**Hand-over note: air-driven lifting gripper for sand cores**

The buyer is an integrator fitting out one foundry's core line. Two people there now carry the cores from pallet to mould by hand. They need an air-driven gripper that picks up a core, carries it and sets it down undamaged. We expect about five a year.

**The cores.** Up to 100 kg, 550 to 640 mm long, 400 mm wide, handled cold. The top is flat. Each end is undercut across the full width: the undercut starts 75 mm below the top, is 50 mm high and goes 50 mm in. The sand bears no more than 0.3 MPa anywhere. A core must finish within 5 mm of centre under the hook.

**Fitting in.**
- It hangs from a 250 kg hoist on two swivel rings with M16 bolts, the foundry's standard.
- The integrator also wants to bolt it to his own manipulator: 80 mm spigot, six M8 on a 105 mm circle.
- It may weigh 130 kg at most and be 1,500 mm long at its widest opening.
- Riggers steady hanging tools by rope, so there must be an eye at each end.

**Supply.** The integrator builds the valve cabinet, the push buttons and the hoist's load interlock. We get regulated air, 6 bar at most, through 8 mm tubes. Nothing electrical goes on the gripper.

**Conditions and safety.** Loose sand falls on everything. If the air fails, the core stays held. As a lifting attachment to EN 13155 it must also hold 300 kg at rest without letting go.

**Our side.** We are a small maker of special lifting tools, with our own welding and machining. At this number there will be no moulds, patterns or press tools, and one fitter builds each gripper.

# The design

**What the sand allows**

A 100 kg core weighs 981 N. Squeezing its ends and trusting friction is the simplest grip. At a friction coefficient of 0.4, holding 300 kg takes 2,943 / (2 × 0.4) = 3,680 N at each end. On two pads with 7,400 mm² of contact that is 0.5 MPa, and loose sand makes the coefficient a guess. So the core is carried from below, in its undercuts. Two jaws close on the ends only to centre it. Four feet then rise under the ledges and clamp the core against soles above it.

A hinged hook could also reach under, but its tip swings in an arc and scrapes the sand. The feet rise straight.

**Reaching around the core**

Each jaw travels 150 mm. Open, the toes are 716 mm apart and pass a 640 mm core with 38 mm on each side. The side pads close from 798 to 498 mm, so a 550 mm core is reached after 124 mm a side.

The toes stand 41 mm ahead of the side pads, inside the 50 mm undercut. The gap between foot pad and sole pad goes from 88 to 63 mm over a 25 mm stroke, and the ledge is 75 mm. The operator holds the soles about 5 mm clear while the jaws close, so that they don't drag on the core. The feet then still pass 8 mm under the ledge.

**Two cylinders, one pinion**

One cylinder could drive both jaws through gearing, but then the teeth would carry one jaw's force at every grip. I use two compact cylinders, back to back, pinned to an aluminium anchor in the middle of the beam. Their thrusts largely cancel there. A module 2 pinion with 20 teeth between two racks keeps the jaws in step and carries only the difference.

The bad case is one piston bottoming first. Then 4,710 N passes through each mesh and 9,420 N through the axle. At its 20 mm journal that is 9,420 × 13.5 / 785 = 162 MPa. The tooth flanks see an estimated 1,070 MPa, so pinion and racks are 42CrMo4, induction hardened to 52 HRC. They run on a dry film, because grease would hold sand.

The cylinders have a 100 mm bore and pull 4,520 N at 6 bar. That is far more than the sand can take, so the cabinet must regulate them to 2.5 bar, or 1,880 N.

**Guiding the jaws under a roof**

The cylinder pulls 155 mm above the side pads' middle, a moment of 4,520 × 0.155 = 700 N m at full pressure. Plain slides with a friction of 0.2 would lose over a third of the pull to that moment. Two size 15 profile rails carry each jaw on four carriages, 164 mm apart along the rail. From this moment each carriage sees 700 / 0.164 / 2 = 2,130 N, against a rating of 11.4 kN.

The rails hang under the beam's closed floor, which roofs racks and pinion against falling sand. Kerbs between the carriages keep out sand lying on the soles, and a slot in each jaw plate lets the rest drop through.

**The beam and the jaws**

Both are weldments in S355; castings would need patterns. The beam is a trough 804 mm long: two 8 mm side plates, a floor and a 12 mm top plate with the manipulator's pattern. The 120 mm inside width leaves 3.25 mm on each side of a cylinder.

Welding pulls plate out of true, so everything that must be accurate is cut afterwards: the rails' land, the axle's bore, the flange face and the jaw's seat for the carriages.

Each jaw is a 20 mm plate with two soles, two uprights and gussets. Its 120 mm tongue runs out to the end plate that the rod pushes. At full pull the tongue bends with 4,520 × 114.25 / 8,000 = 65 MPa.

**Four lifting towers**

Each foot hangs in a frame around its own cylinder, bore 63 and stroke 25. The rod points up and pushes the frame's cap, so the foot rises and the rod stays away from the core. At 2 bar a foot gives 620 N, against about 280 N for its share of the core and its own frame.

The toe loads the frame about 100 mm off the cylinder's axis. Two 14 mm hardened rods take that moment, in bushes 175 mm apart. Each rod's two bushes sit in one bore, reamed in one pass through a one-piece aluminium mount. If a toe runs into the core with a jaw's full pull, the rods bend with about 4,520 × 39 / 2 / 267 = 330 MPa.

The walls, cap and foot are 6061 aluminium, laser cut or milled, and joined by screws and dowels. One dowel of each pair sits in a slot, so hole pitches need not match exactly.

**Holding without air**

Every cylinder has a spring-applied lock on its rod, released by air. A foot's lock sees the 620 N clamp plus 245 N of core, or 490 N if only two feet bear it, and holds 2,000 N. With 300 kg, shared evenly, it sees at most 620 + 736 = 1,356 N. A jaw's lock holds 5,000 N against the cylinder's 4,710 N.

**Pads**

All contact is through 12 mm polyurethane, milled from sheet. The screws tighten on steel collars sunk 3 mm below the surface, which is the wear allowance.

**Tubes**

Five 8 mm tubes arrive in one bundle: two for the jaws, two for the feet, one for the locks. Ties hold the tees of the feet's tubes to the front plate, so that a pull on the bundle stays off the branches. Tubes to the towers arch with enough slack for the jaw's travel. Flow control valves at the lift cylinders let the four feet be set to rise together.

**Building and servicing**

The anchor, axle, pinion and rails go into the finished beam first. Each cylinder slides in from the end and is pinned through holes in the side plates. The jaw is lifted against its carriages fully open, which times the racks. It weighs about 19 kg, so a lone fitter needs a jack under it. The couplings are turned on the rods until both pistons bottom together.

Towers are built on the bench. Once its tubes are unplugged, one comes off with four M8 screws, two of them behind the side pad. A jaw comes off downward after its tubes, sixteen carriage screws and four coupling bolts.

**Check against the brief**

- **Core sizes:** met, 550 to 640 mm long with a 75 mm ledge. The jaws are 348 mm wide on the 400 mm core, and the 24 mm toes leave 18 mm below them in the undercut.
- **Sand pressure, 0.3 MPa:** missed if only two feet bear the core; otherwise to be tested, since only the mean is known. With the regulators set and the soles held 5 mm clear, the side pads' top 2 mm stand above the core, and they give 1,880 / 7,060 = 0.27 MPa. The foot pads give 865 / 3,520 = 0.25 MPa with the core's weight shared evenly, but up to 1,110 / 3,520 = 0.32 MPa on two feet; a lower pressure or larger foot pads must be worked out before release. Over 9 mm clear, the side pads too would pass 0.3 MPa, and over 13 mm the toes would strike the core, so the gripper must get a height gauge. At 6 bar the side pads would reach 0.6 MPa and crush the core.
- **Centring within 5 mm:** along the beam the gear backlash is tenths of a millimetre; to be tested on a core. Across the beam it is missed: nothing centres the core there, and the operator must place the gripper by eye. The beam, which stands still while the jaws close, must get padded guides, less than 5 mm clear of each side of the core; whether the mould leaves room for them has to be asked.
- **Air failure:** the locks hold by their ratings; to be tested.
- **Falling sand:** the floor roofs the gearing, and rods and carriages have wipers or seals; to be tested.
- **300 kg at rest:** missed until the feet have stronger locks. With two feet bearing it all, the toe bends with 2,092 × 53 / 1,344 = 82 MPa at the rod seats, against a yield of about 240 MPa, and each side's sling and shackle are rated for 1 t. The foot locks are sure to hold only if the feet share the load: two feet alone could see up to 620 + 1,472 = 2,092 N each, over their 2,000 N. The lift cylinders must get locks that hold this with a margin, which may make the towers larger. The model that follows still lacks these locks, the side guides, the height gauge and the feeler valves; it can't be released without all of these, nor put to work without the cabinet's relief valves and two-hand buttons. Proof test to be done, and the other demands of EN 13155 to be checked.
- **Length:** met, 1,344 mm over the eye bolts.
- **Mass, 130 kg:** estimated at 115 kg by adding up the pieces, still without the stronger locks, side guides, height gauge and feeler valves; to be weighed with them. At the full 130 kg, a core would make it 230 kg on the 250 kg hoist.
- **Rings, flange, rope eyes and air:** met, with an M16 thread in both stubs, an 80 mm bore and six M8 on 105 mm, an eye bolt at each end, and five 8 mm tubes at 6 bar at most, with nothing electrical.

Weak spots, of which I accept only the second as it stands:
- The jaw cylinders are oversized, so the core depends on a regulator. The air plan that I give the integrator for his cabinet therefore backs each regulator with a relief valve that can pass its full flow; whether one can keep the jaws under 2.5 × 0.3 / 0.27 = 2.8 bar, where the sand's limit lies, must still be checked.
- The jaw locks have only 6% in hand over full thrust, but at the regulated 2.5 bar a jaw's cylinder pushes with just 1,960 N.
- Nothing on the gripper senses that a foot is under its ledge; the operator must look. A core could fall, so each foot must get an air-operated feeler valve, and the hoist may lift a core only when all four touch a ledge. That costs a sixth tube; where the valves fit in the toes, and how their tubes follow the feet, has still to be worked out.
- The crush points have no guards, so it must be worked from the cabinet with hands off. By the same air plan every move therefore runs only while both hands hold down buttons, out of the jaws' reach but in sight of them, and nobody else may stand within that reach.

design.py (build123d, millimetres) builds the pieces and their assembly, and ends with product, the parts list, where each made piece names the folder of its shop programs. Its other words: bodies: what moves as one, the first standing still; joins: how the copies of a body hold; joints: a tree, each at 0 in the pose drawn; stops: copies that meet at the end of a range; couples: gears, screws, belts and cables; springs: their two ends; cables: drawn only; order: each copy with the way it comes from, and how far; show: about six seconds of the product at work; stands: false if it is held, hung or bolted down; mounted: what a wall, door or bench holds; carries: the load of its use; yearly: how many are made in a year; spec: the ratings, loads, sizes and flows of such a product; drives: what moves each axis; tools: tool points with their payload. Part 1 of 3:

FILE: design.py
"""Pneumatic lifting gripper for sand cores: a welded beam, two sliding jaws and four lifting feet, each on a cylinder with a rod lock."""
import math
from collections import namedtuple

from build123d import *


# ---------------------------------------------------------------- Fasteners and stock
PITCH = {4: 0.7, 5: 0.8, 6: 1, 8: 1.25, 10: 1.5, 12: 1.75, 16: 2}
TAP_DRILL = {4: 3.3, 5: 4.2, 6: 5, 8: 6.8, 16: 14}
CLEARANCE = {4: 4.5, 5: 5.5, 6: 6.6, 8: 9, 10: 11, 16: 17}
CAP_HEAD = {4: (7, 3), 5: (8.5, 4), 6: (10, 5), 8: (13, 6), 10: (16, 8)}  # ISO 4762: head diameter, key
SUNK_HEAD = {6: (13.44, 4), 8: (17.92, 5)}  # ISO 10642: head diameter, key
DRILL_POINT = 140
LEAD_IN = 0.5
DOWEL_D, DOWEL_L, DOWEL_LEAD = 5, 16, 0.8  # ISO 8734
DOWEL_TIGHT, DOWEL_FREE = DOWEL_D - 0.02, DOWEL_D + 0.02  # reamed to keep a dowel, or to slip over it
PLATE_T, WEB_T = 10, 8  # soles, and the stock of base plate and uprights; side plates and gussets

# ---------------------------------------------------------------- Beam: a welded trough, bridged at its crown
BEAM_Z = 162  # its underside, over the lowered feet
BEAM_L, BEAM_W = 804, 136
BEAM_GAP = BEAM_W - 2 * WEB_T  # 3.25 free on each side of a cylinder; spacer blocks hold it while the beam is welded and stress relieved
CROWN_L, CROWN_H, TOP_T = 200, 176, 12
SHOULDER_X, SHOULDER_END, SHOULDER_H, TIP_H = 260, 352, 109, 64
PIN_X, PIN_ACCESS_D = 45, 32  # the cylinders' pins go in through the side plates
FLANGE_BORE, FLANGE_PCD, FLANGE_HOLES = 80, 105, 6  # M8, for a manipulator's wrist
FACING, LAND_H = 0.5, 2  # taken after welding: off the base plate's underside, and off both its edges for the rails
BASE_T = PLATE_T - FACING - LAND_H  # over the rails
STUB_Z, STUB_D, STUB_L = 277, 50, 59
SPIGOT_D, SPIGOT_L, SPIGOT_PLAY = 30, 7, 0.4
STUB_THREAD = 30  # M16
REST_X, REST_L, REST_W, REST_T, REST_R = 362, 40, 90, 15, 5  # under a cylinder's head

# ---------------------------------------------------------------- Cylinders: ISO 21287, with a clamping cartridge on the rod
BAR = 6
AirCylinder = namedtuple("AirCylinder", "bore stroke side bolts thread rod stud stud_pitch stud_l shoulder cap piston head port_y lock_d lock_at lock_in lock_out")
JAW_CYL = AirCylinder(bore=100, stroke=150, side=113.5, bolts=89, thread=10, rod=20, stud=16, stud_pitch=1.5, stud_l=36, shoulder=9,
                      cap=23, piston=34, head=102, port_y=20, lock_d=48, lock_at=58, lock_in=40, lock_out=116)
LIFT_CYL = AirCylinder(bore=63, stroke=25, side=75.5, bolts=56.5, thread=8, rod=16, stud=12, stud_pitch=1.25, stud_l=22, shoulder=8,
                       cap=18, piston=19, head=92, port_y=0, lock_d=38, lock_at=30, lock_in=30, lock_out=87)
PORT_D, PORT_PITCH, PORT_DEPTH = 9.73, 0.907, 7.5  # G1/8
PORT_IN, AIRWAY_D = 9, 5
LOCK_TRAVEL, LOCK_WALL, LOCK_PISTON, LOCK_SEAT = 1.5, 4, 12, 34
SEAL_W, SEAL_H, ROD_SEAL_W, ROD_SEAL_IN = 8, 4, 5, 2
BOLT_SEAM_W, BOLT_SEAM_H = 0.8, 2  # round the heads of the cylinder's own bolts
CYL_Z = BEAM_Z + BASE_T + REST_T + JAW_CYL.side / 2
CLEVIS_REACH, CLEVIS_SIDE, CLEVIS_T, CLEVIS_GAP, CLEVIS_SINK = 41, 110, 16, 60, 6  # ISO 15552 MP2
PIN_D, PIN_L = 20, 118
Circlip = namedtuple("Circlip", "groove t slot lug back hole wide gap")
CLIP = Circlip(19, 1.2, 1.3, 4, 2.6, 2, 4, 3.6)  # DIN 471 20 x 1.2
COUPLING_T, COUPLING_SINK = 15, 8.5
JAW_COUPLING, JAW_COUPLING_HOLES, JAW_BOSS_D, JAW_BOSS_H, JAW_BOSS_THREAD = 80, 58, 32, 12, 22
LIFT_COUPLING, LIFT_COUPLING_HOLES, LIFT_BOSS_D, LIFT_BOSS_H, LIFT_BOSS_THREAD = 56, 38, 25, 17, 18
LIFT_NUT_H = 6  # it lies on the rod's shoulder and the boss on it, which fixes the tower's height

# ---------------------------------------------------------------- Guides, under the beam
RAIL_Y, RAIL_L, RAIL_PITCH, RAIL_HOLES = 50, 800, 60, 14
RAIL_W, RAIL_H, RAIL_WAIST, RAIL_HEAD, RAIL_SINK = 15, 15, 11, 7.5, 5.3  # profile rail 15
LAND_W = 2 * RAIL_Y - RAIL_W  # both rails are pushed against this land's edges, which are cut in one set-up with the pinion's bore
GUIDE_H, CARRIAGE_GAP, CARRIAGE_W, CARRIAGE_L, CARRIAGE_BLOCK = 28, 4.3, 34, 61.4, 39.4  # its carriage
CARRIAGE_HOLES, CARRIAGE_THREAD = 26, 5  # M4
CARRIAGE_X = (199, 363)
LIP_Y = RAIL_Y + CARRIAGE_W / 2  # a lip on the jaw lies against the two carriages beside its rack, and so sets the mesh
SPACER_L, SPACER_W, SPACER_H, SPACER_HOLES, SPACER_PLAY = 102, 8, 12, 54, 0.5
SPACER_X, SPACER_Y = sum(CARRIAGE_X) / 2, LIP_Y - SPACER_PLAY - SPACER_W / 2

# ---------------------------------------------------------------- Synchroniser: a pinion between two racks keeps the load under the hook
# When one piston bottoms first, or one lock sticks, the other's whole thrust of 4,710 N goes through the teeth (335 MPa at the root, 1,070 MPa on the flank)
# and twice that through the axle (160 MPa). The teeth are induction hardened, and run on a dry film, as grease would hold sand.
MODULE, TEETH, PRESSURE_ANGLE, BACKLASH = 2, 20, 20, 0.1
TOOTH_HRC, TOOTH_SKIN = 52, 1
PITCH_R, TOOTH_PITCH = MODULE * TEETH / 2, MODULE * math.pi
AXLE_D, AXLE_FIT, JOURNAL_D, JOURNAL_FIT, JOURNAL_L, JOURNAL_R = 24, 0.02, 20, 0.03, 32, 1.2
AXLE_Z = BEAM_Z - LAND_H / 2  # its shoulder
AXLE_SEAT, AXLE_THREAD, AXLE_WAY = 36, 16, 32  # its depth in the anchor, its M8, and the recess in the land for the upper bush's flange
SLEEVE_D, SLEEVE_L, SLEEVE_FLANGE, SLEEVE_WALL = 23, 11.5, 30, 1.5  # ISO 3547 flanged bush 20 x 23 x 11.5, sold oversize for an H7 bore
SHIM_D, SHIM_T = 28, 1  # DIN 988
GEAR_W, GEAR_FLOAT = 23, 0.5
PINION_Z = AXLE_Z - GEAR_FLOAT - SLEEVE_WALL - GEAR_W
SHIM_Z = PINION_Z - SLEEVE_WALL - SHIM_T
RACK_START, RACK_HEEL, RACK_END, RACK_GAPS = -19, 168, 280, range(-3, 27)
RACK_W, RACK_H, RACK_RELIEF = 14, 25, 2
RACK_TIP = PITCH_R - MODULE
RACK_Y = RACK_TIP + RACK_W / 2
RACK_SCREWS, RACK_DOWELS, RACK_THREAD = (196, 224, 252), (178, 270), 15
RACK_GUIDE_L, RACK_GUIDE_H, RACK_GUIDE_HOLES, RACK_PLAY = 30, 20, 16, 0.3
RACK_GUIDE_W = RAIL_Y - RAIL_W / 2 - RACK_TIP - RACK_W - RACK_PLAY
RACK_GUIDE_Y, RACK_GUIDE_Z = RAIL_Y - (RAIL_W + RACK_GUIDE_W) / 2, BEAM_Z - LAND_H - RACK_GUIDE_H
ANCHOR_L, ANCHOR_W, ANCHOR_H, SADDLE_L, SADDLE_H = 132, CLEVIS_GAP - 0.5, 92, 50, 48
ANCHOR_Z = BEAM_Z + BASE_T
ANCHOR_SCREWS, ANCHOR_THREAD = (92, 18), 18  # their heads stand between the racks
ANCHOR_DOWEL_X, DOWEL_SLOT_L = 59, 8  # the axle centres the anchor, and one dowel in a slot clocks it

# ---------------------------------------------------------------- Jaws: sizes along x are those of the right jaw, open
SOLE_Z = BEAM_Z - GUIDE_H
SOLE_TIP, UPRIGHT_X, JAW_W = 166, 411, 348
END_X, END_Z, END_T, END_H = 598, 120, 12, 160
SPINE_T, SPINE_W, TONGUE_W, SPINE_TAPER = 20, 140, BEAM_GAP, 20  # the tongue bears the rod's 520 N m with 65 MPa
DRAIN_X, DRAIN_Y, DRAIN_L, DRAIN_W, DRAIN_R = 257, -7, 150, 40, 10  # lets sand fall out from between the racks
SEAT_T, SEAT_END, LIP_END = 17, 395, 375  # milled after welding, for the carriages and the rack
SPINE_Z = SOLE_Z - SEAT_T
SPINE_SINK = {4: (8, 9.3), 6: (11, 9.5)}  # counterbores, diameter and depth
SOLE_L, SOLE_W = UPRIGHT_X - SOLE_TIP, (JAW_W - SPINE_W) / 2
SOLE_MIDDLE, SOLE_PITCH, SOLE_HOLES_Y = 290, 108, 159
UPRIGHT_Z, UPRIGHT_H, UPRIGHT_T = 63, 180, 9  # its back is faced after welding
GUSSET_L, GUSSET_H, GUSSET_NOSE = 243, 98, 8
END_GUSSET_L, END_GUSSET_NOSE = 42, 3
BEAD, STITCH_L, STITCH_X, STITCH_PITCH, SHORT_STITCH, SHORT_STITCH_GAP = 4, 45, 278, 80, 28, 64  # fillet welds: long along a gusset, short at an upright
EYE_Z = 160
EYE_THREAD, EYE_COLLAR, EYE_NECK, EYE_OUTER, EYE_INNER, EYE_H = 27, 35, 12, 63, 35, 62  # DIN 580 M16
PAD_T, PAD_WEB, PAD_PLAY = 12, 5, 0.25  # the web lies under a collar's head
PAD_COLLAR_D, PAD_COLLAR_H, PAD_STEM_D, PAD_STEM_L = 16, 9, 10, 4.5  # squeezes the web by a tenth, and leaves 3 mm of pad to wear
SOLE_PAD_L, SOLE_PAD_W = 240, 98
SIDE_PAD_W, SIDE_PAD_H, SIDE_PAD_HOLES, SIDE_PAD_HOLES_Z = 90, 46, 40, 15

# ---------------------------------------------------------------- Towers: a frame with a foot, which its cylinder lifts
TOWER_X, TOWER_Y, TOWER_W, TOWER_H = 473, 124, 100, 284
LIFT_X, LIFT_Z = 481, 72  # the cylinder's rear face; the sizes below run from its axis
FRAME_X = TOWER_X - LIFT_X
WALL_T, DECK_T = 8, 12
DECK_W = TOWER_W - 2 * WALL_T
CAP_SCREWS, FOOT_SCREWS, WALL_THREAD = 80, 50, 12  # thread depth
WALL_SINK = (11, 2)  # spot faces, diameter and depth: the screws' heads pass 2 beside the beam
CAP_DOWELS, FOOT_DOWELS = 50, 80  # flush with the walls; those of the foot take the toe's moment, 1,450 N at most
WALL_SLOT_L = 5.5  # one dowel of each pair stands in a slot, so that the two pitches need not agree
TOE_X, TOE_L, TOE_HOLES = -123, 62, (36, 74)
TOE_MARGIN = 1.5  # the pad stands back from both ends of the toe, and so rises clear of the cylinder mount either way round
TOE_R = 3  # the cutter's corner
ROD_X, ROD_GAP, ROD_D, ROD_SEAT, ROD_FIT, ROD_PLAY, ROD_THREAD = -49, 32, 14, 6, 0.04, 0.5, 12  # screwed down in the foot, free to slide in the cap
ROD_L = TOWER_H - 2 * (DECK_T - ROD_SEAT) - ROD_PLAY
BUSH_D, BUSH_L = 16, 15  # ISO 3547 bush 14 x 16 x 15, sold oversize for an H7 bore
WIPER_D, WIPER_H, WIPER_CASE, WIPER_LIP = 20, 3, 1, 0.2  # wiper ring 14 x 20 x 3; its lip presses on the rod
MOUNT_BACK, MOUNT_FRONT, MOUNT_W, SHELF_T = UPRIGHT_X + UPRIGHT_T - LIFT_X, 38, 82, 12
MOUNT_Z, MOUNT_WEB, MOUNT_SLOT = 42, 22.5, 26  # the web reaches down to 5 over the lifted foot
MOUNT_TAIL = 2 * (ROD_X - MOUNT_BACK)  # the web under the lower shelf, with a wall of 2 on both sides of the wipers
CATCH_T, CATCH_GAP = 8, 1.5  # the lower shelf; its gap takes the scatter of the cylinder's length
MOUNT_SCREWS, MOUNT_SCREWS_Z = 66, (99, 199)
HANG_D, HANG_Y, HANG_Z = 5, 16, 24  # a hole in each upright, which hangs the jaw for painting

# ---------------------------------------------------------------- Suspension
RING_D, RING_L, RING_HEX, RING_HEX_H = 36, 31, 24, 8
RING_SLEEVE, RING_PLAY = 22, 0.6
BAIL_Y, BAIL_Z, BAIL_W, BAIL_H, BAIL_D, BAIL_CORNER = 19, 18, 44, 62, 11, 8
SHACKLE_D, SHACKLE_GAP, SHACKLE_LEG, SHACKLE_EYE, SHACKLE_PIN = 13, 28, 52, 26, 12
SLING_W, SLING_T, SLING_L, SLING_LEAN = 24, 16, 615, 9
SLING_BIGHT, SLING_BELLY, SLING_HOOK = 16.1, 48, 26  # half widths of the loop

# ---------------------------------------------------------------- Air fittings
Fitting = namedtuple("Fitting", "tube body height reach insert orifice")
MAIN, PILOT, VALVE = Fitting(8, 15, 15, 23.5, 18.5, 5.6), Fitting(6, 12.8, 14, 21, 17, 4.2), Fitting(8, 14, 13, 26, 18.5, 5.6)
COLLAR_H, STUD_HEX, STUD_HEX_H, VALVE_H = 2.5, 13, 5, 28
STUD_L, STUD_NECK, STUD_NECK_H = 6, 7.5, 4
TEE_ARM, FORK_ARM, PLUG_L = 23, 23, 22
MANIFOLD_X, MANIFOLD_Z, MANIFOLD_L, MANIFOLD_PITCH = 114, 208, 78, 17
LUG_D, LUG_T, LUG_DROP = 9, 12, 12
TIE_D, SMALL_TIE, LARGE_TIE = 2.5, 17.5, 22.5
TIE_MOUNT_X, TIE_MOUNT_Z = 15, 182
TIE_MOUNT_L, TIE_MOUNT_W, TIE_MOUNT_H, TIE_MOUNT_BASE, TIE_SLOT_W, TIE_SLOT_H, TIE_SLOT_AT = 22, 14, 12, 3, 5, 3, 8.6

UP, DOWN = (Align.CENTER, Align.CENTER, Align.MIN), (Align.CENTER, Align.CENTER, Align.MAX)
CUT = Mode.SUBTRACT


def at(origin, axis, across=None):
    """The place at origin whose z points along axis, and whose x points across."""
    return Plane(origin=origin, x_dir=across, z_dir=axis).location


def grid(dx, dy, x=0, y=0):
    return [(x + i * dx / 2, y + j * dy / 2) for i in (-1, 1) for j in (-1, 1)]


def pair(gap, middle=0):
    return (middle - gap / 2, middle + gap / 2)


def length(cyl):
    return cyl.cap + cyl.stroke + cyl.piston + cyl.head


# ================================================================ Hole features: each runs down -z from the current locations
def bored(d, depth):
    Cylinder(d / 2, depth, align=DOWN, mode=CUT)


def drilled(d, depth):
    bored(d, depth)
    with Locations((0, 0, -depth)):
        Cone(0, d / 2, d / 2 / math.tan(math.radians(DRILL_POINT / 2)), align=DOWN, mode=CUT)


def countersunk(d, top):
    Cone(d / 2, top / 2, (top - d) / 2, align=DOWN, mode=CUT)


def seat(d, depth):
    bored(d, depth)
    countersunk(d, d + 2 * LEAD_IN)


def dowelled(depth, d=DOWEL_TIGHT):
    """A blind reamed hole, drilled a little deeper than the dowel goes."""
    drilled(DOWEL_D - 0.2, depth + 2)
    seat(d, depth + 1)


def tapped(size, depth):
    bored(size, depth)
    drilled(TAP_DRILL[size], depth + 2 * PITCH[size])


# ================================================================ Beam
def side_plate_outline():
    right = [(BEAM_L / 2, 0), (BEAM_L / 2, TIP_H), (SHOULDER_END, SHOULDER_H), (SHOULDER_X, SHOULDER_H), (CROWN_L / 2, CROWN_H)]
    return right + [(-x, y) for x, y in reversed(right)]


SIDE_PLATE_HOLES = [(-PIN_X, CYL_Z - BEAM_Z, PIN_ACCESS_D), (PIN_X, CYL_Z - BEAM_Z, PIN_ACCESS_D), (0, STUB_Z - BEAM_Z, SPIGOT_D + SPIGOT_PLAY)]

LUGS = pair(2 * MANIFOLD_PITCH)
MANIFOLD_SCREWS = [(x + lug, MANIFOLD_Z - LUG_DROP - BEAM_Z) for x in pair(2 * MANIFOLD_X) for lug in LUGS]
TIE_MOUNT_SCREWS = [(x, TIE_MOUNT_Z - BEAM_Z) for x in pair(2 * TIE_MOUNT_X)]


def make_rear_plate():
    with BuildPart() as plate:
        with BuildSketch():
            Polygon(*side_plate_outline(), align=None)
            for x, y, d in SIDE_PLATE_HOLES:
                with Locations((x, y)):
                    Circle(d / 2, mode=CUT)
        extrude(amount=WEB_T)
    return plate.part


def make_front_plate():
    with BuildPart() as plate:
        add(make_rear_plate())
        with Locations(*[(x, y, WEB_T) for x, y in MANIFOLD_SCREWS + TIE_MOUNT_SCREWS]):
            bored(4, WEB_T)
    return plate.part


RAIL_SCREWS = [((k - (RAIL_HOLES - 1) / 2) * RAIL_PITCH, y) for y in pair(2 * RAIL_Y) for k in range(RAIL_HOLES)]
RACK_GUIDE_SCREWS = grid(RACK_GUIDE_HOLES, 2 * RACK_GUIDE_Y)


def make_base_plate():
    """A closed floor, which roofs the racks against sand. The rails' seats lie at z = 0, on both sides of the land."""
    with BuildPart() as plate:
        Box(BEAM_L, BEAM_GAP, BASE_T, align=UP)
        Box(BEAM_L, LAND_W, LAND_H, align=DOWN)
        underside = lambda points, z: Locations(*[at((x, y, z), (0, 0, -1)) for x, y in points])
        with underside(RAIL_SCREWS, 0):
            bored(4, BASE_T)
        with underside(RACK_GUIDE_SCREWS, -LAND_H):
            bored(4, LAND_H + BASE_T)
        with underside(grid(*ANCHOR_SCREWS), -LAND_H):
            bored(CLEARANCE[8], LAND_H + BASE_T)
        with underside([(0, 0)], -LAND_H):
            bored(AXLE_WAY, LAND_H)
        with underside([(0, 0)], 0):
            seat(AXLE_D, BASE_T)
        with BuildSketch(Plane.XY.offset(-LAND_H)):
            with Locations((ANCHOR_DOWEL_X, 0)):
                SlotOverall(DOWEL_SLOT_L, DOWEL_FREE)
        extrude(amount=LAND_H + BASE_T, mode=CUT)
    return plate.part


def make_top_plate():
    with BuildPart() as plate:
        Box(CROWN_L, BEAM_W, TOP_T, align=UP)
        with Locations((0, 0, TOP_T)):
            seat(FLANGE_BORE, TOP_T)
            with PolarLocations(FLANGE_PCD / 2, FLANGE_HOLES):
                bored(8, TOP_T)
    return plate.part


def make_lifting_stub():
    with BuildPart() as stub:
        Cylinder(STUB_D / 2, STUB_L, align=UP)
        Cylinder(SPIGOT_D / 2, SPIGOT_L, align=DOWN)
        ends = stub.faces().sort_by(Axis.Z)
        chamfer(ends[0].edges() + ends[-1].edges(), 2 * LEAD_IN)
        with Locations((0, 0, STUB_L)):
            tapped(16, STUB_THREAD)
    return stub.part


def make_cylinder_rest():
    with BuildPart() as rest:
        with BuildSketch():
            RectangleRounded(REST_L, REST_W, REST_R)
        extrude(amount=REST_T)
    return rest.part


def make_anchor():
    """Takes the thrust of both jaw cylinders, and holds the pinion's axle between their pins."""
    with BuildPart() as anchor:
        Box(ANCHOR_L, ANCHOR_W, ANCHOR_H, align=UP)
        with Locations((0, 0, SADDLE_H)):
            Box(SADDLE_L, ANCHOR_W, ANCHOR_H, align=UP, mode=CUT)
        with Locations(at((0, 0, 0), (0, 0, -1))):
            seat(AXLE_D, AXLE_SEAT)
            bored(CLEARANCE[8], SADDLE_H)
        with Locations(*[at((x, -ANCHOR_W / 2, CYL_Z - ANCHOR_Z), (0, -1, 0)) for x in pair(2 * PIN_X)]):
            seat(PIN_D, ANCHOR_W)
        with Locations(*[at((x, y, 0), (0, 0, -1)) for x, y in grid(*ANCHOR_SCREWS)]):
            tapped(8, ANCHOR_THREAD)
        with Locations(at((ANCHOR_DOWEL_X, 0, 0), (0, 0, -1))):
            dowelled(DOWEL_L / 2)
    return anchor.part


AXLE_TOP, CLIP_AT = ANCHOR_Z + AXLE_SEAT - AXLE_Z, SHIM_Z - CLIP.t - AXLE_Z


def make_pinion_axle():
    """Its origin is the shoulder over the journal. It stands still, drawn through the base plate's bore into the anchor by one screw."""
    with BuildPart() as axle:
        Cylinder((AXLE_D - AXLE_FIT) / 2, AXLE_TOP, align=UP)
        Cylinder((JOURNAL_D - JOURNAL_FIT) / 2, JOURNAL_L, align=DOWN)
        ends = axle.faces().sort_by(Axis.Z)
        chamfer(ends[0].edges() + ends[-1].edges(), 2 * LEAD_IN)
        fillet(axle.edges().filter_by(GeomType.CIRCLE).filter_by_position(Axis.Z, 0, 0).sort_by(SortBy.RADIUS)[0], JOURNAL_R)
        with BuildSketch(Plane.XY.offset(CLIP_AT)):
            Circle(JOURNAL_D)
            Circle(CLIP.groove / 2, mode=CUT)
        extrude(amount=CLIP.slot, mode=CUT)
        with Locations((0, 0, AXLE_TOP)):
            tapped(8, AXLE_THREAD)
    return axle.part


def make_pinion():
    angle = math.radians(PRESSURE_ANGLE)
    base, root, tip = PITCH_R * math.cos(angle), PITCH_R - 1.25 * MODULE, PITCH_R + MODULE
    involute = lambda a: math.tan(a) - a
    half = lambda r: (TOOTH_PITCH / 2 - BACKLASH) / (2 * PITCH_R) + involute(angle) - involute(math.acos(min(base / r, 1)))
    flank = [(r * math.cos(half(r)), r * math.sin(half(r))) for r in (base + (tip - base) * (k / 5) ** 1.5 for k in range(6))]
    foot = ((root - 0.5) * math.cos(half(base)), (root - 0.5) * math.sin(half(base)))
    with BuildSketch() as tooth:
        with BuildLine():
            for side in (1, -1):
                Line((foot[0], side * foot[1]), (flank[0][0], side * flank[0][1]))
                Spline(*[(x, side * y) for x, y in flank])
            ThreePointArc(flank[-1], (tip, 0), (flank[-1][0], -flank[-1][1]))
            Line(foot, (foot[0], -foot[1]))
        make_face()
    with BuildPart() as pinion:
        with BuildSketch():
            Circle(root)
            with PolarLocations(0, TEETH):
                add(tooth.sketch)
            Circle(SLEEVE_D / 2, mode=CUT)
        extrude(amount=GEAR_W)
        with Locations((0, 0, GEAR_W), at((0, 0, 0), (0, 0, -1))):
            countersunk(SLEEVE_D, SLEEVE_D + 2 * SLEEVE_WALL)
    return pinion.part


def make_rack():
    """Its origin lies on the pinion's axis with the jaw open; the toothed part is relieved to pass over the other jaw."""
    slope, depth = math.tan(math.radians(PRESSURE_ANGLE)), 1.25 * MODULE
    half = TOOTH_PITCH / 4 + BACKLASH / 2
    with BuildPart() as rack:
        with Locations((RACK_START, RACK_TIP, 0)):
            Box(RACK_END - RACK_START, RACK_W, RACK_H, align=Align.MIN)
            Box(RACK_HEEL - RACK_START, RACK_W, RACK_RELIEF, align=Align.MIN, mode=CUT)
        with BuildSketch():
            with Locations(*[(k * TOOTH_PITCH, PITCH_R) for k in RACK_GAPS]):
                Polygon((-half - MODULE * slope, -MODULE), (half + MODULE * slope, -MODULE), (half - depth * slope, depth), (-half + depth * slope, depth), align=None)
        extrude(amount=RACK_H, mode=CUT)
        with Locations(*[at((x, RACK_Y, 0), (0, 0, -1)) for x in RACK_SCREWS]):
            tapped(6, RACK_THREAD)
        with Locations(*[at((x, RACK_Y, 0), (0, 0, -1)) for x in RACK_DOWELS]):
            dowelled(DOWEL_L / 2, DOWEL_FREE)
    return rack.part


def rack_guide_outline():
    x, y, c = RACK_GUIDE_L / 2, RACK_GUIDE_W / 2, 2 * LEAD_IN
    right = [(x - c, -y), (x, c - y), (x, y - c), (x - c, y)]
    return right + [(-x, -y) for x, y in right]


def make_rack_guide():
    """Backs the rack opposite the pinion, and leans on the rail."""
    with BuildPart() as guide:
        with BuildSketch():
            Polygon(*rack_guide_outline(), align=None)
        extrude(amount=RACK_GUIDE_H)
        with Locations(*[(x, 0, RACK_GUIDE_H) for x in pair(RACK_GUIDE_HOLES)]):
            bored(CLEARANCE[4], RACK_GUIDE_H)
    return guide.part


# ================================================================ Jaw
def spine_outline():
    near = [(SOLE_TIP, -SPINE_W / 2), (UPRIGHT_X, -SPINE_W / 2), (UPRIGHT_X + SPINE_TAPER, -TONGUE_W / 2), (END_X, -TONGUE_W / 2)]
    return near + [(x, -y) for x, y in reversed(near)]


CARRIAGES = [(x, y) for y in pair(2 * RAIL_Y) for x in CARRIAGE_X]
CARRIAGE_SCREWS = [p for x, y in CARRIAGES for p in grid(CARRIAGE_HOLES, CARRIAGE_HOLES, x, y)]
SPACER_SCREWS = grid(SPACER_HOLES, 2 * SPACER_Y, SPACER_X)


def make_jaw_spine():
    with BuildPart() as spine:
        with BuildSketch():
            Polygon(*spine_outline(), align=None)
            with Locations((DRAIN_X, DRAIN_Y)):
                RectangleRounded(DRAIN_L, DRAIN_W, DRAIN_R, mode=CUT)
        extrude(amount=SPINE_T)
        with Locations((SOLE_TIP, -SPINE_W / 2, SEAT_T)):
            Box(SEAT_END - SOLE_TIP, SPINE_W / 2 + LIP_Y, SPINE_T, align=Align.MIN, mode=CUT)
        with Locations((LIP_END, -SPINE_W / 2, SEAT_T)):
            Box(SEAT_END - LIP_END, SPINE_W, SPINE_T, align=Align.MIN, mode=CUT)  # the cutter's way out
        for size, points in ((4, CARRIAGE_SCREWS), (6, [(x, RACK_Y) for x in RACK_SCREWS])):
            with Locations(*[at((x, y, 0), (0, 0, -1)) for x, y in points]):
                bored(CLEARANCE[size], SEAT_T)
                bored(*SPINE_SINK[size])
        with Locations(*[(x, y, SEAT_T) for x, y in SPACER_SCREWS]):
            tapped(4, PLATE_T)
        with Locations(*[(x, RACK_Y, SEAT_T) for x in RACK_DOWELS]):
            dowelled(DOWEL_L / 2)
    return spine.part


SOLE_HOLES = [(SOLE_MIDDLE + k * SOLE_PITCH - SOLE_TIP, y - JAW_W / 2) for y in (SOLE_HOLES_Y, TOWER_Y) for k in (-1, 0, 1)]  # the row under the gusset


def make_sole():
    """Its origin is the outer corner of the tip, half way through the plate; it is turned over for the other side."""
    with BuildPart() as sole:
        Box(SOLE_L, SOLE_W, PLATE_T, align=(Align.MIN, Align.MAX, Align.CENTER))
        with Locations(*[(x, y, PLATE_T / 2) for x, y in SOLE_HOLES]):
            bored(6, PLATE_T)
    return sole.part


LIFT_TOP = LIFT_Z + length(LIFT_CYL)
LOWER_SCREWS, UPPER_SCREWS = ([(x, z - UPRIGHT_Z) for x in pair(MOUNT_SCREWS)] for z in MOUNT_SCREWS_Z)
SIDE_PAD_SCREWS = [(x, SIDE_PAD_HOLES_Z) for x in pair(SIDE_PAD_HOLES)]
HANG_HOLE = (-HANG_Y, LIFT_TOP - HANG_Z - UPRIGHT_Z)


def make_upright():
    """Its top face looks toward the load."""
    with BuildPart() as upright:
        Box(TOWER_W, UPRIGHT_H, UPRIGHT_T, align=(Align.CENTER, Align.MIN, Align.MIN))
        on_face = lambda points: Locations(*[(x, y, UPRIGHT_T) for x, y in points])
        with on_face(UPPER_SCREWS + LOWER_SCREWS):
            bored(CLEARANCE[8], UPRIGHT_T)
        with on_face(LOWER_SCREWS):
            countersunk(CLEARANCE[8], SUNK_HEAD[8][0])
        with on_face(SIDE_PAD_SCREWS):
            bored(6, UPRIGHT_T)
        with on_face([HANG_HOLE]):
            bored(HANG_D, UPRIGHT_T)
    return upright.part


GUSSET_OUTLINE = [(0, 0), (GUSSET_L, 0), (GUSSET_L, GUSSET_NOSE), (GUSSET_NOSE, GUSSET_H), (0, GUSSET_H)]
END_GUSSET_OUTLINE = [(0, 0), (END_GUSSET_L, 0), (END_GUSSET_L, SPINE_Z + SPINE_T - END_Z), (END_GUSSET_NOSE, END_H), (0, END_H)]


def make_gusset(outline=GUSSET_OUTLINE):
    with BuildPart() as gusset:
        with BuildSketch():
            Polygon(*outline, align=None)
        extrude(amount=WEB_T / 2, both=True)
    return gusset.part


def make_end_gusset():
    return make_gusset(END_GUSSET_OUTLINE)


END_SCREWS = grid(JAW_COUPLING_HOLES, JAW_COUPLING_HOLES, 0, CYL_Z - END_Z)


def make_end_plate():
    with BuildPart() as plate:
        Box(BEAM_W, END_H, END_T, align=(Align.CENTER, Align.MIN, Align.MIN))
        with Locations(*[(x, y, END_T) for x, y in END_SCREWS]):
            bored(CLEARANCE[8], END_T)
        with Locations((0, EYE_Z - END_Z, END_T)):
            bored(CLEARANCE[16], END_T)
    return plate.part


def make_carriage_spacer():
    """A kerb between two carriages: sand that lies on the sole stays out of the racks."""
    with BuildPart() as spacer:
        Box(SPACER_L, SPACER_W, SPACER_H, align=UP)
        with Locations(*[(x, 0, SPACER_H) for x in pair(SPACER_HOLES)]):
            bored(CLEARANCE[4], SPACER_H)
    return spacer.part


Pad = namedtuple("Pad", "length width holes")  # holes from the pad's middle
SOLE_PAD = Pad(SOLE_PAD_L, SOLE_PAD_W, [(x + SOLE_TIP - SOLE_MIDDLE, y + SOLE_PAD_W / 2) for x, y in SOLE_HOLES])
SIDE_PAD = Pad(SIDE_PAD_W, SIDE_PAD_H, [(x, y - SIDE_PAD_H / 2) for x, y in SIDE_PAD_SCREWS])
FOOT_PAD = Pad(TOE_L - 2 * TOE_MARGIN, TOWER_W, grid(*TOE_HOLES))


def make_pad(pad):
    with BuildPart() as rubber:
        Box(pad.length, pad.width, PAD_T, align=UP)
        with Locations(*[(x, y, PAD_T) for x, y in pad.holes]):
            bored(PAD_STEM_D + 2 * PAD_PLAY, PAD_T)
            bored(PAD_COLLAR_D + 2 * PAD_PLAY, PAD_T - PAD_WEB)
    return rubber.part


def make_pad_collar():
    """Lets a pad's screw tighten on metal."""
    with BuildPart() as collar:
        Cylinder(PAD_STEM_D / 2, PAD_STEM_L, align=UP)
        with Locations((0, 0, PAD_COLLAR_H)):
            Cylinder(PAD_COLLAR_D / 2, PAD_COLLAR_H - PAD_STEM_L, align=DOWN)
            bored(CLEARANCE[6], PAD_COLLAR_H)
            countersunk(CLEARANCE[6], SUNK_HEAD[6][0])
    return collar.part


def make_sole_pad():
    return make_pad(SOLE_PAD)


def make_side_pad():
    return make_pad(SIDE_PAD)


def make_foot_pad():
    return make_pad(FOOT_PAD)


# ================================================================ Tower
RODS = [(ROD_X, y) for y in pair(ROD_GAP)]
CYLINDER_SCREWS = grid(LIFT_CYL.bolts, LIFT_CYL.bolts)
MOUNT_H, CATCH_Z = LIFT_TOP + SHELF_T - MOUNT_Z, LIFT_Z - CATCH_GAP - MOUNT_Z
MOUNT_HOLES = [(MOUNT_BACK, y, z - MOUNT_Z) for z in MOUNT_SCREWS_Z for y in pair(MOUNT_SCREWS)]


def make_cylinder_mount():
    """A C in one piece. The lift cylinder hangs from its upper shelf, and the lower would catch it. Each guide rod runs in one bore through the web, with a bush and a wiper at each end."""
    with BuildPart() as mount:
        from_back = (Align.MIN, Align.CENTER, Align.MAX)
        with Locations((MOUNT_BACK, 0, MOUNT_H)):
            Box(MOUNT_WEB, MOUNT_W, MOUNT_H, align=from_back)
            Box(MOUNT_FRONT - MOUNT_BACK, MOUNT_W, SHELF_T, align=from_back)
        with Locations((MOUNT_BACK, 0, CATCH_Z)):
            Box(MOUNT_FRONT - MOUNT_BACK, MOUNT_W, CATCH_T, align=from_back)
            Box(MOUNT_TAIL, MOUNT_W, CATCH_Z, align=from_back)
        with BuildSketch(Plane.XY.offset(MOUNT_H)):
            SlotCenterPoint((MOUNT_FRONT, 0), (0, 0), MOUNT_SLOT)
        extrude(amount=-SHELF_T, mode=CUT)
        with Locations(*[(x, y, MOUNT_H) for x, y in CYLINDER_SCREWS]):
            bored(CLEARANCE[8], SHELF_T)
        with Locations(*[at((x, y, z), (0, 0, way)) for x, y in RODS for z, way in ((0, -1), (MOUNT_H, 1))]):
            seat(WIPER_D, WIPER_H)
            with Locations((0, 0, -WIPER_H)):
                seat(BUSH_D, MOUNT_H / 2)
        with Locations(*[at(hole, (-1, 0, 0)) for hole in MOUNT_HOLES]):
            bored(8, MOUNT_WEB)
    return mount.part


WALL_SCREWS = [(x, TOWER_H - DECK_T / 2) for x in pair(CAP_SCREWS)] + [(x, DECK_T / 2) for x in pair(FOOT_SCREWS)]
WALL_DOWELS = [(x, TOWER_H - DECK_T / 2) for x in pair(CAP_DOWELS)] + [(x, DECK_T / 2) for x in pair(FOOT_DOWELS)]
WALL_PILOTS, WALL_SLOTS = WALL_DOWELS[::2], WALL_DOWELS[1::2]


def make_tower_wall():
    """Its top face is the outer one."""
    with BuildPart() as wall:
        Box(TOWER_W, TOWER_H, WALL_T, align=(Align.CENTER, Align.MIN, Align.MIN))
        with Locations(*[(x, y, WALL_T) for x, y in WALL_SCREWS]):
            bored(CLEARANCE[6], WALL_T)
            bored(*WALL_SINK)
        with Locations(*[(x, y, WALL_T) for x, y in WALL_PILOTS]):
            seat(DOWEL_FREE, WALL_T)
        with BuildSketch():
            with Locations(*WALL_SLOTS):
                SlotOverall(WALL_SLOT_L, DOWEL_FREE)
        extrude(amount=WALL_T, mode=CUT)
    return wall.part


DECK_DOWEL = DOWEL_L - WALL_T


def deck_edges(places):
    return Locations(*[at((FRAME_X + x, side * DECK_W / 2, DECK_T / 2), (0, side, 0)) for x in places for side in (-1, 1)])


def make_tower_cap():
    with BuildPart() as cap:
        with Locations((FRAME_X, 0, 0)):
            Box(TOWER_W, DECK_W, DECK_T, align=UP)
        with Locations(*[(x, y, DECK_T) for x, y in grid(LIFT_COUPLING_HOLES, LIFT_COUPLING_HOLES)]):
            bored(CLEARANCE[6], DECK_T)
        with Locations(*[at((x, y, 0), (0, 0, -1)) for x, y in RODS]):
            seat(ROD_D, ROD_SEAT)
        with deck_edges(pair(CAP_SCREWS)):
            tapped(6, WALL_THREAD)
        with deck_edges(pair(CAP_DOWELS)):
            dowelled(DECK_DOWEL)
    return cap.part


def foot_outline():
    """x, y and the corner's radius: the toe is as wide as the tower, the heel lies between its walls."""
    near = [(TOE_X, -TOWER_W / 2, 0), (TOE_X + TOE_L, -TOWER_W / 2, 0), (TOE_X + TOE_L, -DECK_W / 2, TOE_R), (FRAME_X + TOWER_W / 2, -DECK_W / 2, 0)]
    return near + [(x, -y, r) for x, y, r in reversed(near)]


TOE_SCREWS = grid(*TOE_HOLES, TOE_X + TOE_L / 2)


def make_jaw_foot():
    with BuildPart() as foot:
        with BuildSketch() as plan:
            Polygon(*[(x, y) for x, y, _ in foot_outline()], align=None)
            fillet([plan.vertices().sort_by_distance((x, y, 0))[0] for x, y, r in foot_outline() if r], TOE_R)
        extrude(amount=DECK_T)
        with Locations(*[(x, y, DECK_T) for x, y in TOE_SCREWS]):
            bored(6, DECK_T)
        with Locations(*[(x, y, DECK_T) for x, y in RODS]):
            seat(ROD_D, ROD_SEAT)
        with Locations(*[at((x, y, 0), (0, 0, -1)) for x, y in RODS]):
            bored(CLEARANCE[6], DECK_T)
            countersunk(CLEARANCE[6], SUNK_HEAD[6][0])
        with deck_edges(pair(FOOT_SCREWS)):
            tapped(6, WALL_THREAD)
        with deck_edges(pair(FOOT_DOWELS)):
            dowelled(DECK_DOWEL)
    return foot.part


def make_guide_rod():
    """Both ends are alike, so it goes in either way up."""
    with BuildPart() as rod:
        Cylinder((ROD_D - ROD_FIT) / 2, ROD_L, align=UP)
        chamfer(rod.edges().filter_by(GeomType.CIRCLE), LEAD_IN)
        with Locations((0, 0, ROD_L), at((0, 0, 0), (0, 0, -1))):
            tapped(6, ROD_THREAD)
    return rod.part


# ================================================================ Bought cylinders: the axis is z, from the rear face; ports and lock look along +x
def port(cyl, y, z, toward):
    with Locations(at((cyl.side / 2, y, z), (1, 0, 0))):
        bored(PORT_D, PORT_DEPTH)
        bored(AIRWAY_D, cyl.side / 2 - cyl.rod)
    with Locations(at((cyl.rod + AIRWAY_D / 2 + 1, y, z), (0, 0, -toward))):
        bored(AIRWAY_D, cyl.cap)


def make_cylinder_cap(cyl):
    with BuildPart() as cap:
        with BuildSketch():
            RectangleRounded(cyl.side, cyl.side, cyl.thread / 2)
        extrude(amount=cyl.cap)
        chamfer(cap.faces().sort_by(Axis.Z)[-1].edges(), LEAD_IN)
        with Locations(*[at((x, y, 0), (0, 0, -1)) for x, y in grid(cyl.bolts, cyl.bolts)]):
            bored(cyl.thread, 2 * cyl.thread - 2)
        port(cyl, cyl.port_y, cyl.cap / 2, 1)
    return cap.part


def make_cylinder_barrel(cyl):
    with BuildPart() as barrel:
        with BuildSketch():
            RectangleRounded(cyl.side, cyl.side, cyl.thread / 2)
            Circle(cyl.bore / 2, mode=CUT)
            with GridLocations(cyl.bolts, cyl.bolts, 2, 2):
                Circle(cyl.thread / 2 - 0.75, mode=CUT)
        extrude(amount=cyl.stroke + cyl.piston)
    return barrel.part


def rod_seals(cyl):
    """Their places in the head: the first holds the air, the second wipes the sand off the rod."""
    return ROD_SEAL_IN, cyl.head - ROD_SEAL_IN - ROD_SEAL_W


def make_cylinder_head(cyl):
    with BuildPart() as head:
        with BuildSketch():
            RectangleRounded(cyl.side, cyl.side, cyl.thread / 2)
        extrude(amount=cyl.head)
        chamfer(head.faces().sort_by(Axis.Z)[0].edges(), LEAD_IN)
        with Locations((0, 0, cyl.head)):
            bored(cyl.rod + 0.1, cyl.head)
            bored(cyl.rod + SEAL_H, ROD_SEAL_IN)
            with GridLocations(cyl.bolts, cyl.bolts, 2, 2):
                bored(cyl.thread, 2 * cyl.thread)
        with BuildSketch(Plane.XY.offset(cyl.head)):
            with GridLocations(cyl.bolts, cyl.bolts, 2, 2):
                Circle(CAP_HEAD[cyl.thread][0] / 2 + BOLT_SEAM_W)
                Circle(CAP_HEAD[cyl.thread][0] / 2, mode=CUT)
        extrude(amount=-BOLT_SEAM_H, mode=CUT)
        with Locations(*[(0, 0, z) for z in rod_seals(cyl)]):
            Cylinder(cyl.rod / 2 + SEAL_H, ROD_SEAL_W, align=UP, mode=CUT)
        with Locations(at((cyl.side / 2, 0, cyl.head - cyl.lock_at), (1, 0, 0))):
            bored(cyl.lock_d, cyl.side / 2 + cyl.lock_in)
        port(cyl, -cyl.port_y, PORT_IN, -1)
    return head.part


def make_piston_rod(cyl):
    shoulder = length(cyl) - cyl.cap + cyl.shoulder
    with BuildPart() as rod:
        Cylinder(cyl.bore / 2 - 0.1, cyl.piston, align=UP)
        with BuildSketch(Plane.XY.offset(cyl.piston / 2)):
            Circle(cyl.bore / 2)
            Circle(cyl.bore / 2 - SEAL_H, mode=CUT)
        extrude(amount=SEAL_W / 2, both=True, mode=CUT)
        Cylinder(cyl.rod / 2, shoulder, align=UP)
        with Locations(*[(0, y, shoulder) for y in pair(cyl.rod - 3 + 10)]):
            Box(cyl.rod, 10, cyl.shoulder - 1, align=DOWN, mode=CUT)  # spanner flats
        Cylinder(cyl.stud / 2, shoulder + cyl.stud_l, align=UP)
        chamfer(rod.faces().sort_by(Axis.Z)[-1].edges(), LEAD_IN)
    return rod.part


def make_piston_seal(cyl):
    with BuildPart() as seal:
        with BuildSketch():
            Circle(cyl.bore / 2)
            Circle(cyl.bore / 2 - SEAL_H, mode=CUT)
        extrude(amount=SEAL_W / 2, both=True)
    return seal.part


def make_rod_seal(cyl):
    return make_ring(cyl.rod + 2 * SEAL_H, cyl.rod, ROD_SEAL_W)


def lock_piston_at(cyl):
    return cyl.lock_out - PORT_DEPTH - 3 - LOCK_PISTON


def make_lock_cartridge(cyl):
    """z points away from the rod, which passes along x through the origin."""
    room = cyl.lock_d - 2 * LOCK_WALL
    with BuildPart() as cartridge:
        with Locations((0, 0, cyl.lock_out)):
            Cylinder(cyl.lock_d / 2, cyl.lock_out + cyl.lock_in, align=DOWN)
            chamfer(cartridge.faces().sort_by(Axis.Z)[-1].edges(), 1)
            bored(PORT_D, PORT_DEPTH + 2)
        with Locations((0, 0, LOCK_SEAT)):
            Cylinder(room / 2, cyl.lock_out - PORT_DEPTH - 2 - LOCK_SEAT, align=UP, mode=CUT)
            bored(room / 3 + 0.2, LOCK_WALL)
        with Locations((0, 0, LOCK_SEAT - LOCK_WALL)):
            bored(room, LOCK_SEAT + cyl.lock_in - 2 * LOCK_WALL)
        Cylinder(cyl.rod / 2 + 0.5, cyl.lock_d, rotation=(0, 90, 0), mode=CUT)
    return cartridge.part


def make_lock_plunger(cyl):
    """The spring draws its eye against the rod; air on its piston centres the eye."""
    room, low = cyl.lock_d - 2 * LOCK_WALL, LOCK_WALL + LOCK_TRAVEL - cyl.lock_in
    with BuildPart() as plunger:
        with Locations((0, 0, low)):
            Cylinder(room / 2 - 0.1, cyl.rod - low, align=UP)
        Cylinder(room / 6, lock_piston_at(cyl), align=UP)
        with Locations((0, 0, lock_piston_at(cyl))):
            Cylinder(room / 2 - 0.1, LOCK_PISTON, align=UP)
        with Locations((0, 0, LOCK_TRAVEL)):
            Cylinder(cyl.rod / 2 + LOCK_TRAVEL, cyl.lock_d, rotation=(0, 90, 0), mode=CUT)
    return plunger.part


def make_lock_spring(cyl):
    outer = cyl.lock_d - 2 * LOCK_WALL - 3
    with BuildPart() as spring:
        with BuildSketch():
            Circle(outer / 2)
            Circle(outer / 2 - LOCK_WALL, mode=CUT)
        extrude(amount=lock_piston_at(cyl) - LOCK_SEAT)
    return spring.part


def make_swivel_flange():
    """In the cylinder's coordinates: the pin lies along y, behind the rear face."""
    with BuildPart() as flange:
        with BuildSketch():
            RectangleRounded(CLEVIS_SIDE, CLEVIS_SIDE, PIN_D / 2)
        extrude(amount=-CLEVIS_T)
        with BuildSketch(Plane.XZ):
            with Locations((0, -CLEVIS_REACH)):
                Circle(PIN_D)
                Rectangle(2 * PIN_D, CLEVIS_REACH, align=(Align.CENTER, Align.MIN))
                Circle(PIN_D / 2, mode=CUT)
        extrude(amount=CLEVIS_SIDE / 2, both=True)
        with Locations((0, 0, -CLEVIS_T)):
            Box(CLEVIS_SIDE, CLEVIS_GAP, 2 * CLEVIS_REACH, align=DOWN, mode=CUT)
        with Locations(*[at((x, y, -CLEVIS_T), (0, 0, -1)) for x, y in grid(JAW_CYL.bolts, JAW_CYL.bolts)]):
            bored(CLEARANCE[10], CLEVIS_T)
            bored(CAP_HEAD[10][0] + 2, CLEVIS_SINK)
    return flange.part


def make_clevis_pin():
    with BuildPart() as pin:
        Cylinder(PIN_D / 2 - 0.03, PIN_L)
        chamfer(pin.edges().filter_by(GeomType.CIRCLE), 1)
        for side in (-1, 1):
            with BuildSketch(Plane.XY.offset(side * CLEVIS_SIDE / 2)):
                Circle(PIN_D)
                Circle(CLIP.groove / 2, mode=CUT)
            extrude(amount=side * (CLIP.slot + 0.1), mode=CUT)
    return pin.part


def make_circlip(clip):
    inner, across = clip.groove / 2, (clip.gap + clip.wide) / 2
    with BuildPart() as ring:
        with BuildSketch() as flat:
            with Locations((0, 0.2 * clip.back)):
                Circle(inner + 0.8 * clip.back)
            with Locations((-across, -0.6 * inner), (across, -0.6 * inner)):
                Rectangle(clip.wide, inner + clip.lug, align=(Align.CENTER, Align.MAX))
            Circle(inner + clip.lug, mode=Mode.INTERSECT)
            Circle(inner, mode=CUT)
            Rectangle(clip.gap, inner + 2 * clip.lug, align=(Align.CENTER, Align.MAX), mode=CUT)
            fillet(flat.vertices(), 0.15 * clip.back)
            down = math.sqrt((inner + clip.lug - clip.hole) ** 2 - across**2)
            with Locations((-across, -down), (across, -down)):
                Circle(clip.hole / 2, mode=CUT)
        extrude(amount=clip.t)
    return ring.part


def make_jaw_coupling():
    """z = 0 lies on the end plate."""
    with BuildPart() as coupling:
        Box(JAW_COUPLING, JAW_COUPLING, COUPLING_T, align=DOWN)
        Cylinder(JAW_BOSS_D / 2, COUPLING_T + JAW_BOSS_H, align=DOWN)
        with Locations(at((0, 0, -COUPLING_T - JAW_BOSS_H), (0, 0, -1))):
            bored(JAW_CYL.stud, JAW_BOSS_THREAD)
        with Locations(*[at((x, y, -COUPLING_T), (0, 0, -1)) for x, y in grid(JAW_COUPLING_HOLES, JAW_COUPLING_HOLES)]):
            bored(CLEARANCE[8], COUPLING_T)
            bored(CAP_HEAD[8][0] + 2, COUPLING_SINK)
    return coupling.part


def make_lift_coupling():
    """z = 0 lies under the cap."""
    with BuildPart() as coupling:
        Box(LIFT_COUPLING, LIFT_COUPLING, COUPLING_T, align=DOWN)
        Cylinder(LIFT_BOSS_D / 2, COUPLING_T + LIFT_BOSS_H, align=DOWN)
        with Locations(at((0, 0, -COUPLING_T - LIFT_BOSS_H), (0, 0, -1))):
            bored(LIFT_CYL.stud, LIFT_BOSS_THREAD)
        with GridLocations(LIFT_COUPLING_HOLES, LIFT_COUPLING_HOLES, 2, 2):
            bored(6, COUPLING_T)
    return coupling.part


# ================================================================ Bought guides and bearings
def rail_section(play):
    w, n, h = RAIL_W / 2 + play, RAIL_WAIST / 2 + play, RAIL_H
    half = [(w, -play), (w, h * 0.45), (n, h * 0.58), (n, h * 0.68), (w, h * 0.8), (w, h * 0.95 + play), (w - h * 0.05, h + play)]
    return half + [(-y, z) for y, z in reversed(half)]


def make_rail():
    with BuildPart() as rail:
        with BuildSketch(Plane.YZ):
            Polygon(*rail_section(0), align=None)
        extrude(amount=RAIL_L / 2, both=True)
        with Locations((0, 0, RAIL_H)):
            with GridLocations(RAIL_PITCH, 1, RAIL_HOLES, 1):
                CounterBoreHole(CLEARANCE[4] / 2, RAIL_HEAD / 2, RAIL_SINK)
    return rail.part


def make_carriage():
    with BuildPart() as carriage:
        with Locations((0, 0, CARRIAGE_GAP)):
            Box(CARRIAGE_BLOCK, CARRIAGE_W, GUIDE_H - CARRIAGE_GAP, align=UP)
            chamfer(carriage.edges().filter_by(Axis.X).group_by(Axis.Z)[-1], LEAD_IN)
            Box(CARRIAGE_L, CARRIAGE_W - 1, GUIDE_H - CARRIAGE_GAP - 1, align=UP)  # end caps with their seals
        with BuildSketch(Plane.YZ):
            Polygon(*rail_section(0.15), align=None)
        extrude(amount=CARRIAGE_L, both=True, mode=CUT)
        with Locations(*[(x, y, GUIDE_H) for x, y in grid(CARRIAGE_HOLES, CARRIAGE_HOLES)]):
            bored(4, CARRIAGE_THREAD)
    return carriage.part


def make_ring(outer, inner, height):
    with BuildPart() as ring:
        with BuildSketch():
            Circle(outer / 2)
            Circle(inner / 2, mode=CUT)
        extrude(amount=height)
    return ring.part


def make_bush():
    with BuildPart() as bush:
        Cylinder(BUSH_D / 2, BUSH_L, align=UP)
        chamfer(bush.edges().filter_by(GeomType.CIRCLE), 0.3)
        Cylinder(ROD_D / 2, BUSH_L, align=UP, mode=CUT)
        chamfer(bush.edges().filter_by(GeomType.CIRCLE).filter_by(lambda e: abs(e.radius - ROD_D / 2) < 0.01), 0.3)
    return bush.part


def make_wiper():
    """Its lip looks along +z, away from the bush."""
    outer, lip = WIPER_D / 2, (ROD_D - ROD_FIT) / 2 - WIPER_LIP
    with BuildPart() as wiper:
        with BuildSketch(Plane.XZ):
            Polygon((lip + WIPER_CASE, 0), (outer, 0), (outer, WIPER_H), (lip, WIPER_H), (lip, WIPER_H - WIPER_CASE), align=None)
        revolve(axis=Axis.Z)
    return wiper.part

def make_flanged_bush():
    """The flange seats on z = 0."""
    with BuildPart() as bush:
        Cylinder(SLEEVE_D / 2, SLEEVE_L - SLEEVE_WALL, align=DOWN)
        chamfer(bush.faces().sort_by(Axis.Z)[0].edges(), 0.3)
        Cylinder(SLEEVE_FLANGE / 2, SLEEVE_WALL, align=UP)
        Cylinder(JOURNAL_D / 2, 2 * SLEEVE_L, mode=CUT)
        fillet(bush.edges().filter_by(GeomType.CIRCLE).group_by(Axis.Z)[-1].sort_by(SortBy.RADIUS)[0], 0.9 * SLEEVE_WALL)
    return bush.part


# ================================================================ Bought fasteners
def shank(d, long):
    Cylinder(d / 2, long - LEAD_IN, align=DOWN)
    with Locations((0, 0, LEAD_IN - long)):
        Cone(d / 2 - LEAD_IN, d / 2, LEAD_IN, align=DOWN)


def make_cap_screw(d, long):
    head, key = CAP_HEAD[d]
    with BuildPart() as screw:
        Cylinder(head / 2, d, align=UP)
        chamfer(screw.faces().sort_by(Axis.Z)[-1].edges(), d / 10)
        shank(d, long)
        with BuildSketch(Plane.XY.offset(d)):
            RegularPolygon(key / 2, 6, major_radius=False)
        extrude(amount=-0.55 * d, mode=CUT)
    return screw.part


def make_sunk_screw(d, long):
    head, key = SUNK_HEAD[d]
    with BuildPart() as screw:
        Cone(d / 2, head / 2, (head - d) / 2, align=DOWN)
        shank(d, long)
        with BuildSketch():
            RegularPolygon(key / 2, 6, major_radius=False)
        extrude(amount=-0.44 * d, mode=CUT)
    return screw.part


def make_nut(d, flats, height):
    with BuildPart() as nut:
        Cylinder(flats * 0.58, height, align=UP)
        chamfer(nut.edges().filter_by(GeomType.CIRCLE), flats * 0.07)
        with BuildSketch():
            RegularPolygon(flats / 2, 6, major_radius=False)
            Circle(d / 2, mode=CUT)
        extrude(amount=height, mode=Mode.INTERSECT)
    return nut.part


def make_lock_nut(d, flats, height, collar):
    with BuildPart() as nut:
        add(make_nut(d, flats, height))
        with Locations((0, 0, height)):
            Cone(0.47 * flats, 0.4 * flats, collar, align=UP)
        Cylinder(d / 2, height + collar, align=UP, mode=CUT)
    return nut.part


def make_dowel():
    with BuildPart() as dowel:
        Cone(DOWEL_D / 2 - DOWEL_LEAD * math.tan(math.radians(15)), DOWEL_D / 2, DOWEL_LEAD, align=UP)
        with Locations((0, 0, DOWEL_L)):
            Cylinder(DOWEL_D / 2, DOWEL_L - DOWEL_LEAD, align=DOWN)
        fillet(dowel.edges().sort_by(Axis.Z)[-1], DOWEL_LEAD / 2)
    return dowel.part


def make_eye_bolt():
    wire = (EYE_OUTER - EYE_INNER) / 2
    with BuildPart() as bolt:
        shank(16, EYE_THREAD)
        Cylinder(EYE_COLLAR / 2, 0.45 * EYE_NECK, align=UP)
        with Locations((0, 0, 0.45 * EYE_NECK)):
            Cone(0.49 * EYE_COLLAR, 0.28 * wire, 0.55 * EYE_NECK, align=UP)
        with Locations(Location((0, 0, EYE_H - EYE_OUTER / 2), (90, 0, 0))):
            Torus((EYE_OUTER - wire) / 2, wire / 2)
    return bolt.part


# ================================================================ Bought lifting tackle
def make_ring_bolt():
    with BuildPart() as bolt:
        shank(16, STUB_THREAD - 6)
        Cylinder(RING_SLEEVE / 2, RING_L, align=UP)
        with BuildSketch(Plane.XY.offset(RING_L)):
            RegularPolygon(RING_HEX / 2, 6, major_radius=False)
        extrude(amount=RING_HEX_H)
        with BuildSketch(Plane.XY.offset(RING_L + RING_HEX_H)):
            RegularPolygon(5, 6, major_radius=False)
        extrude(amount=-5, mode=CUT)
    return bolt.part


def make_ring_body():
    """It swivels about z on the bolt's sleeve; y is up."""
    with BuildPart() as body:
        with Locations((0, 0, RING_PLAY)):
            Cylinder(RING_D / 2, RING_L - 2 * RING_PLAY, align=UP)
        chamfer(body.edges().filter_by(GeomType.CIRCLE), 2)
        with Locations((0, BAIL_Z, BAIL_Y)):
            Cylinder(BAIL_D - 1, BAIL_W - 2 * BAIL_CORNER, rotation=(0, 90, 0))
            Cylinder(BAIL_D / 2 + 0.1, BAIL_W, rotation=(0, 90, 0), mode=CUT)
        Cylinder(RING_SLEEVE / 2 + RING_PLAY, RING_L, align=UP, mode=CUT)
    return body.part


def make_bail():
    with BuildPart() as bail:
        with BuildLine(Plane.XZ) as path:
            FilletPolyline((-BAIL_W / 2, BAIL_H - BAIL_W / 2), (-BAIL_W / 2, 0), (BAIL_W / 2, 0), (BAIL_W / 2, BAIL_H - BAIL_W / 2), radius=BAIL_CORNER)
            CenterArc((0, BAIL_H - BAIL_W / 2), BAIL_W / 2, 0, 180)
        with BuildSketch(Plane(path.wire() @ 0, z_dir=path.wire() % 0)):
            Circle(BAIL_D / 2)
        sweep(path=path.wire())
    return bail.part


def make_shackle():
    """The pin lies along y through the origin."""
    half = (SHACKLE_GAP + SHACKLE_D) / 2
    with BuildPart() as bow:
        with BuildLine(Plane.YZ) as path:
            Line((half, 0), (half, SHACKLE_LEG))
            CenterArc((0, SHACKLE_LEG), half, 0, 180)
            Line((-half, SHACKLE_LEG), (-half, 0))
        with BuildSketch():
            with Locations((0, half)):
                Circle(SHACKLE_D / 2)
        sweep(path=path.wire())
        with Locations(*[at((0, y, 0), (0, 1, 0)) for y in pair(2 * half)]):
            Cylinder(SHACKLE_EYE / 2, SHACKLE_D + 1)
            Cylinder(SHACKLE_PIN / 2, SHACKLE_D + 1, mode=CUT)
    return bow.part


def make_shackle_pin():
    half = SHACKLE_GAP / 2 + SHACKLE_D + 0.5
    with BuildPart() as pin:
        Cylinder(SHACKLE_PIN / 2, 2 * half, rotation=(90, 0, 0))
        with Locations(at((0, half, 0), (0, 1, 0))):
            Cylinder(SHACKLE_PIN * 0.75, 5, align=UP)
        with BuildSketch():
            with Locations((0, half + SHACKLE_PIN)):
                Circle(SHACKLE_PIN - 2)
                Circle(SHACKLE_PIN / 3, mode=CUT)
        extrude(amount=3.5, both=True)
    return pin.part


def make_sling():
    """An endless loop, from the shackle's crown at the origin to the crane hook."""
    with BuildPart() as sling:
        with BuildLine(Plane.XZ) as path:
            CenterArc((0, 0), SLING_BIGHT, -90, 90)
            Spline((SLING_BIGHT, 0), (SLING_BELLY, 0.55 * SLING_L), (SLING_HOOK, SLING_L), tangents=((0, 1), (0, 1)))
            CenterArc((0, SLING_L), SLING_HOOK, 0, 90)
        with BuildSketch(Plane.YZ):
            with Locations((0, -SLING_BIGHT)):
                SlotOverall(SLING_W, SLING_T)
        sweep(path=path.wire())
        mirror(about=Plane.YZ)
    return sling.part


# ================================================================ Bought push-in fittings
def barrels(size, mouths):
    """Push-in sockets, each given by its mouth, the way that it opens and its length."""
    for mouth, way, long in mouths:
        with Locations(at(mouth, way)):
            Cylinder(size.tube / 2 + 2, COLLAR_H, align=DOWN)
            with Locations((0, 0, -COLLAR_H)):
                Cylinder(size.body / 2, long - COLLAR_H, align=DOWN)


def passages(size, mouths):
    for mouth, way, long in mouths:
        with Locations(at(mouth, way)):
            bored(size.tube + 0.2, size.insert)
            bored(size.orifice, long)


def make_elbow_stud():
    with BuildPart() as stud:
        with BuildSketch():
            RegularPolygon(STUD_HEX / 2, 6, major_radius=False)
        extrude(amount=STUD_HEX_H)
        shank(PORT_D, STUD_L)
        Cylinder(STUD_NECK / 2, STUD_HEX_H + STUD_NECK_H, align=UP)
        Cylinder(AIRWAY_D / 2, 4 * STUD_L, mode=CUT)
    return stud.part
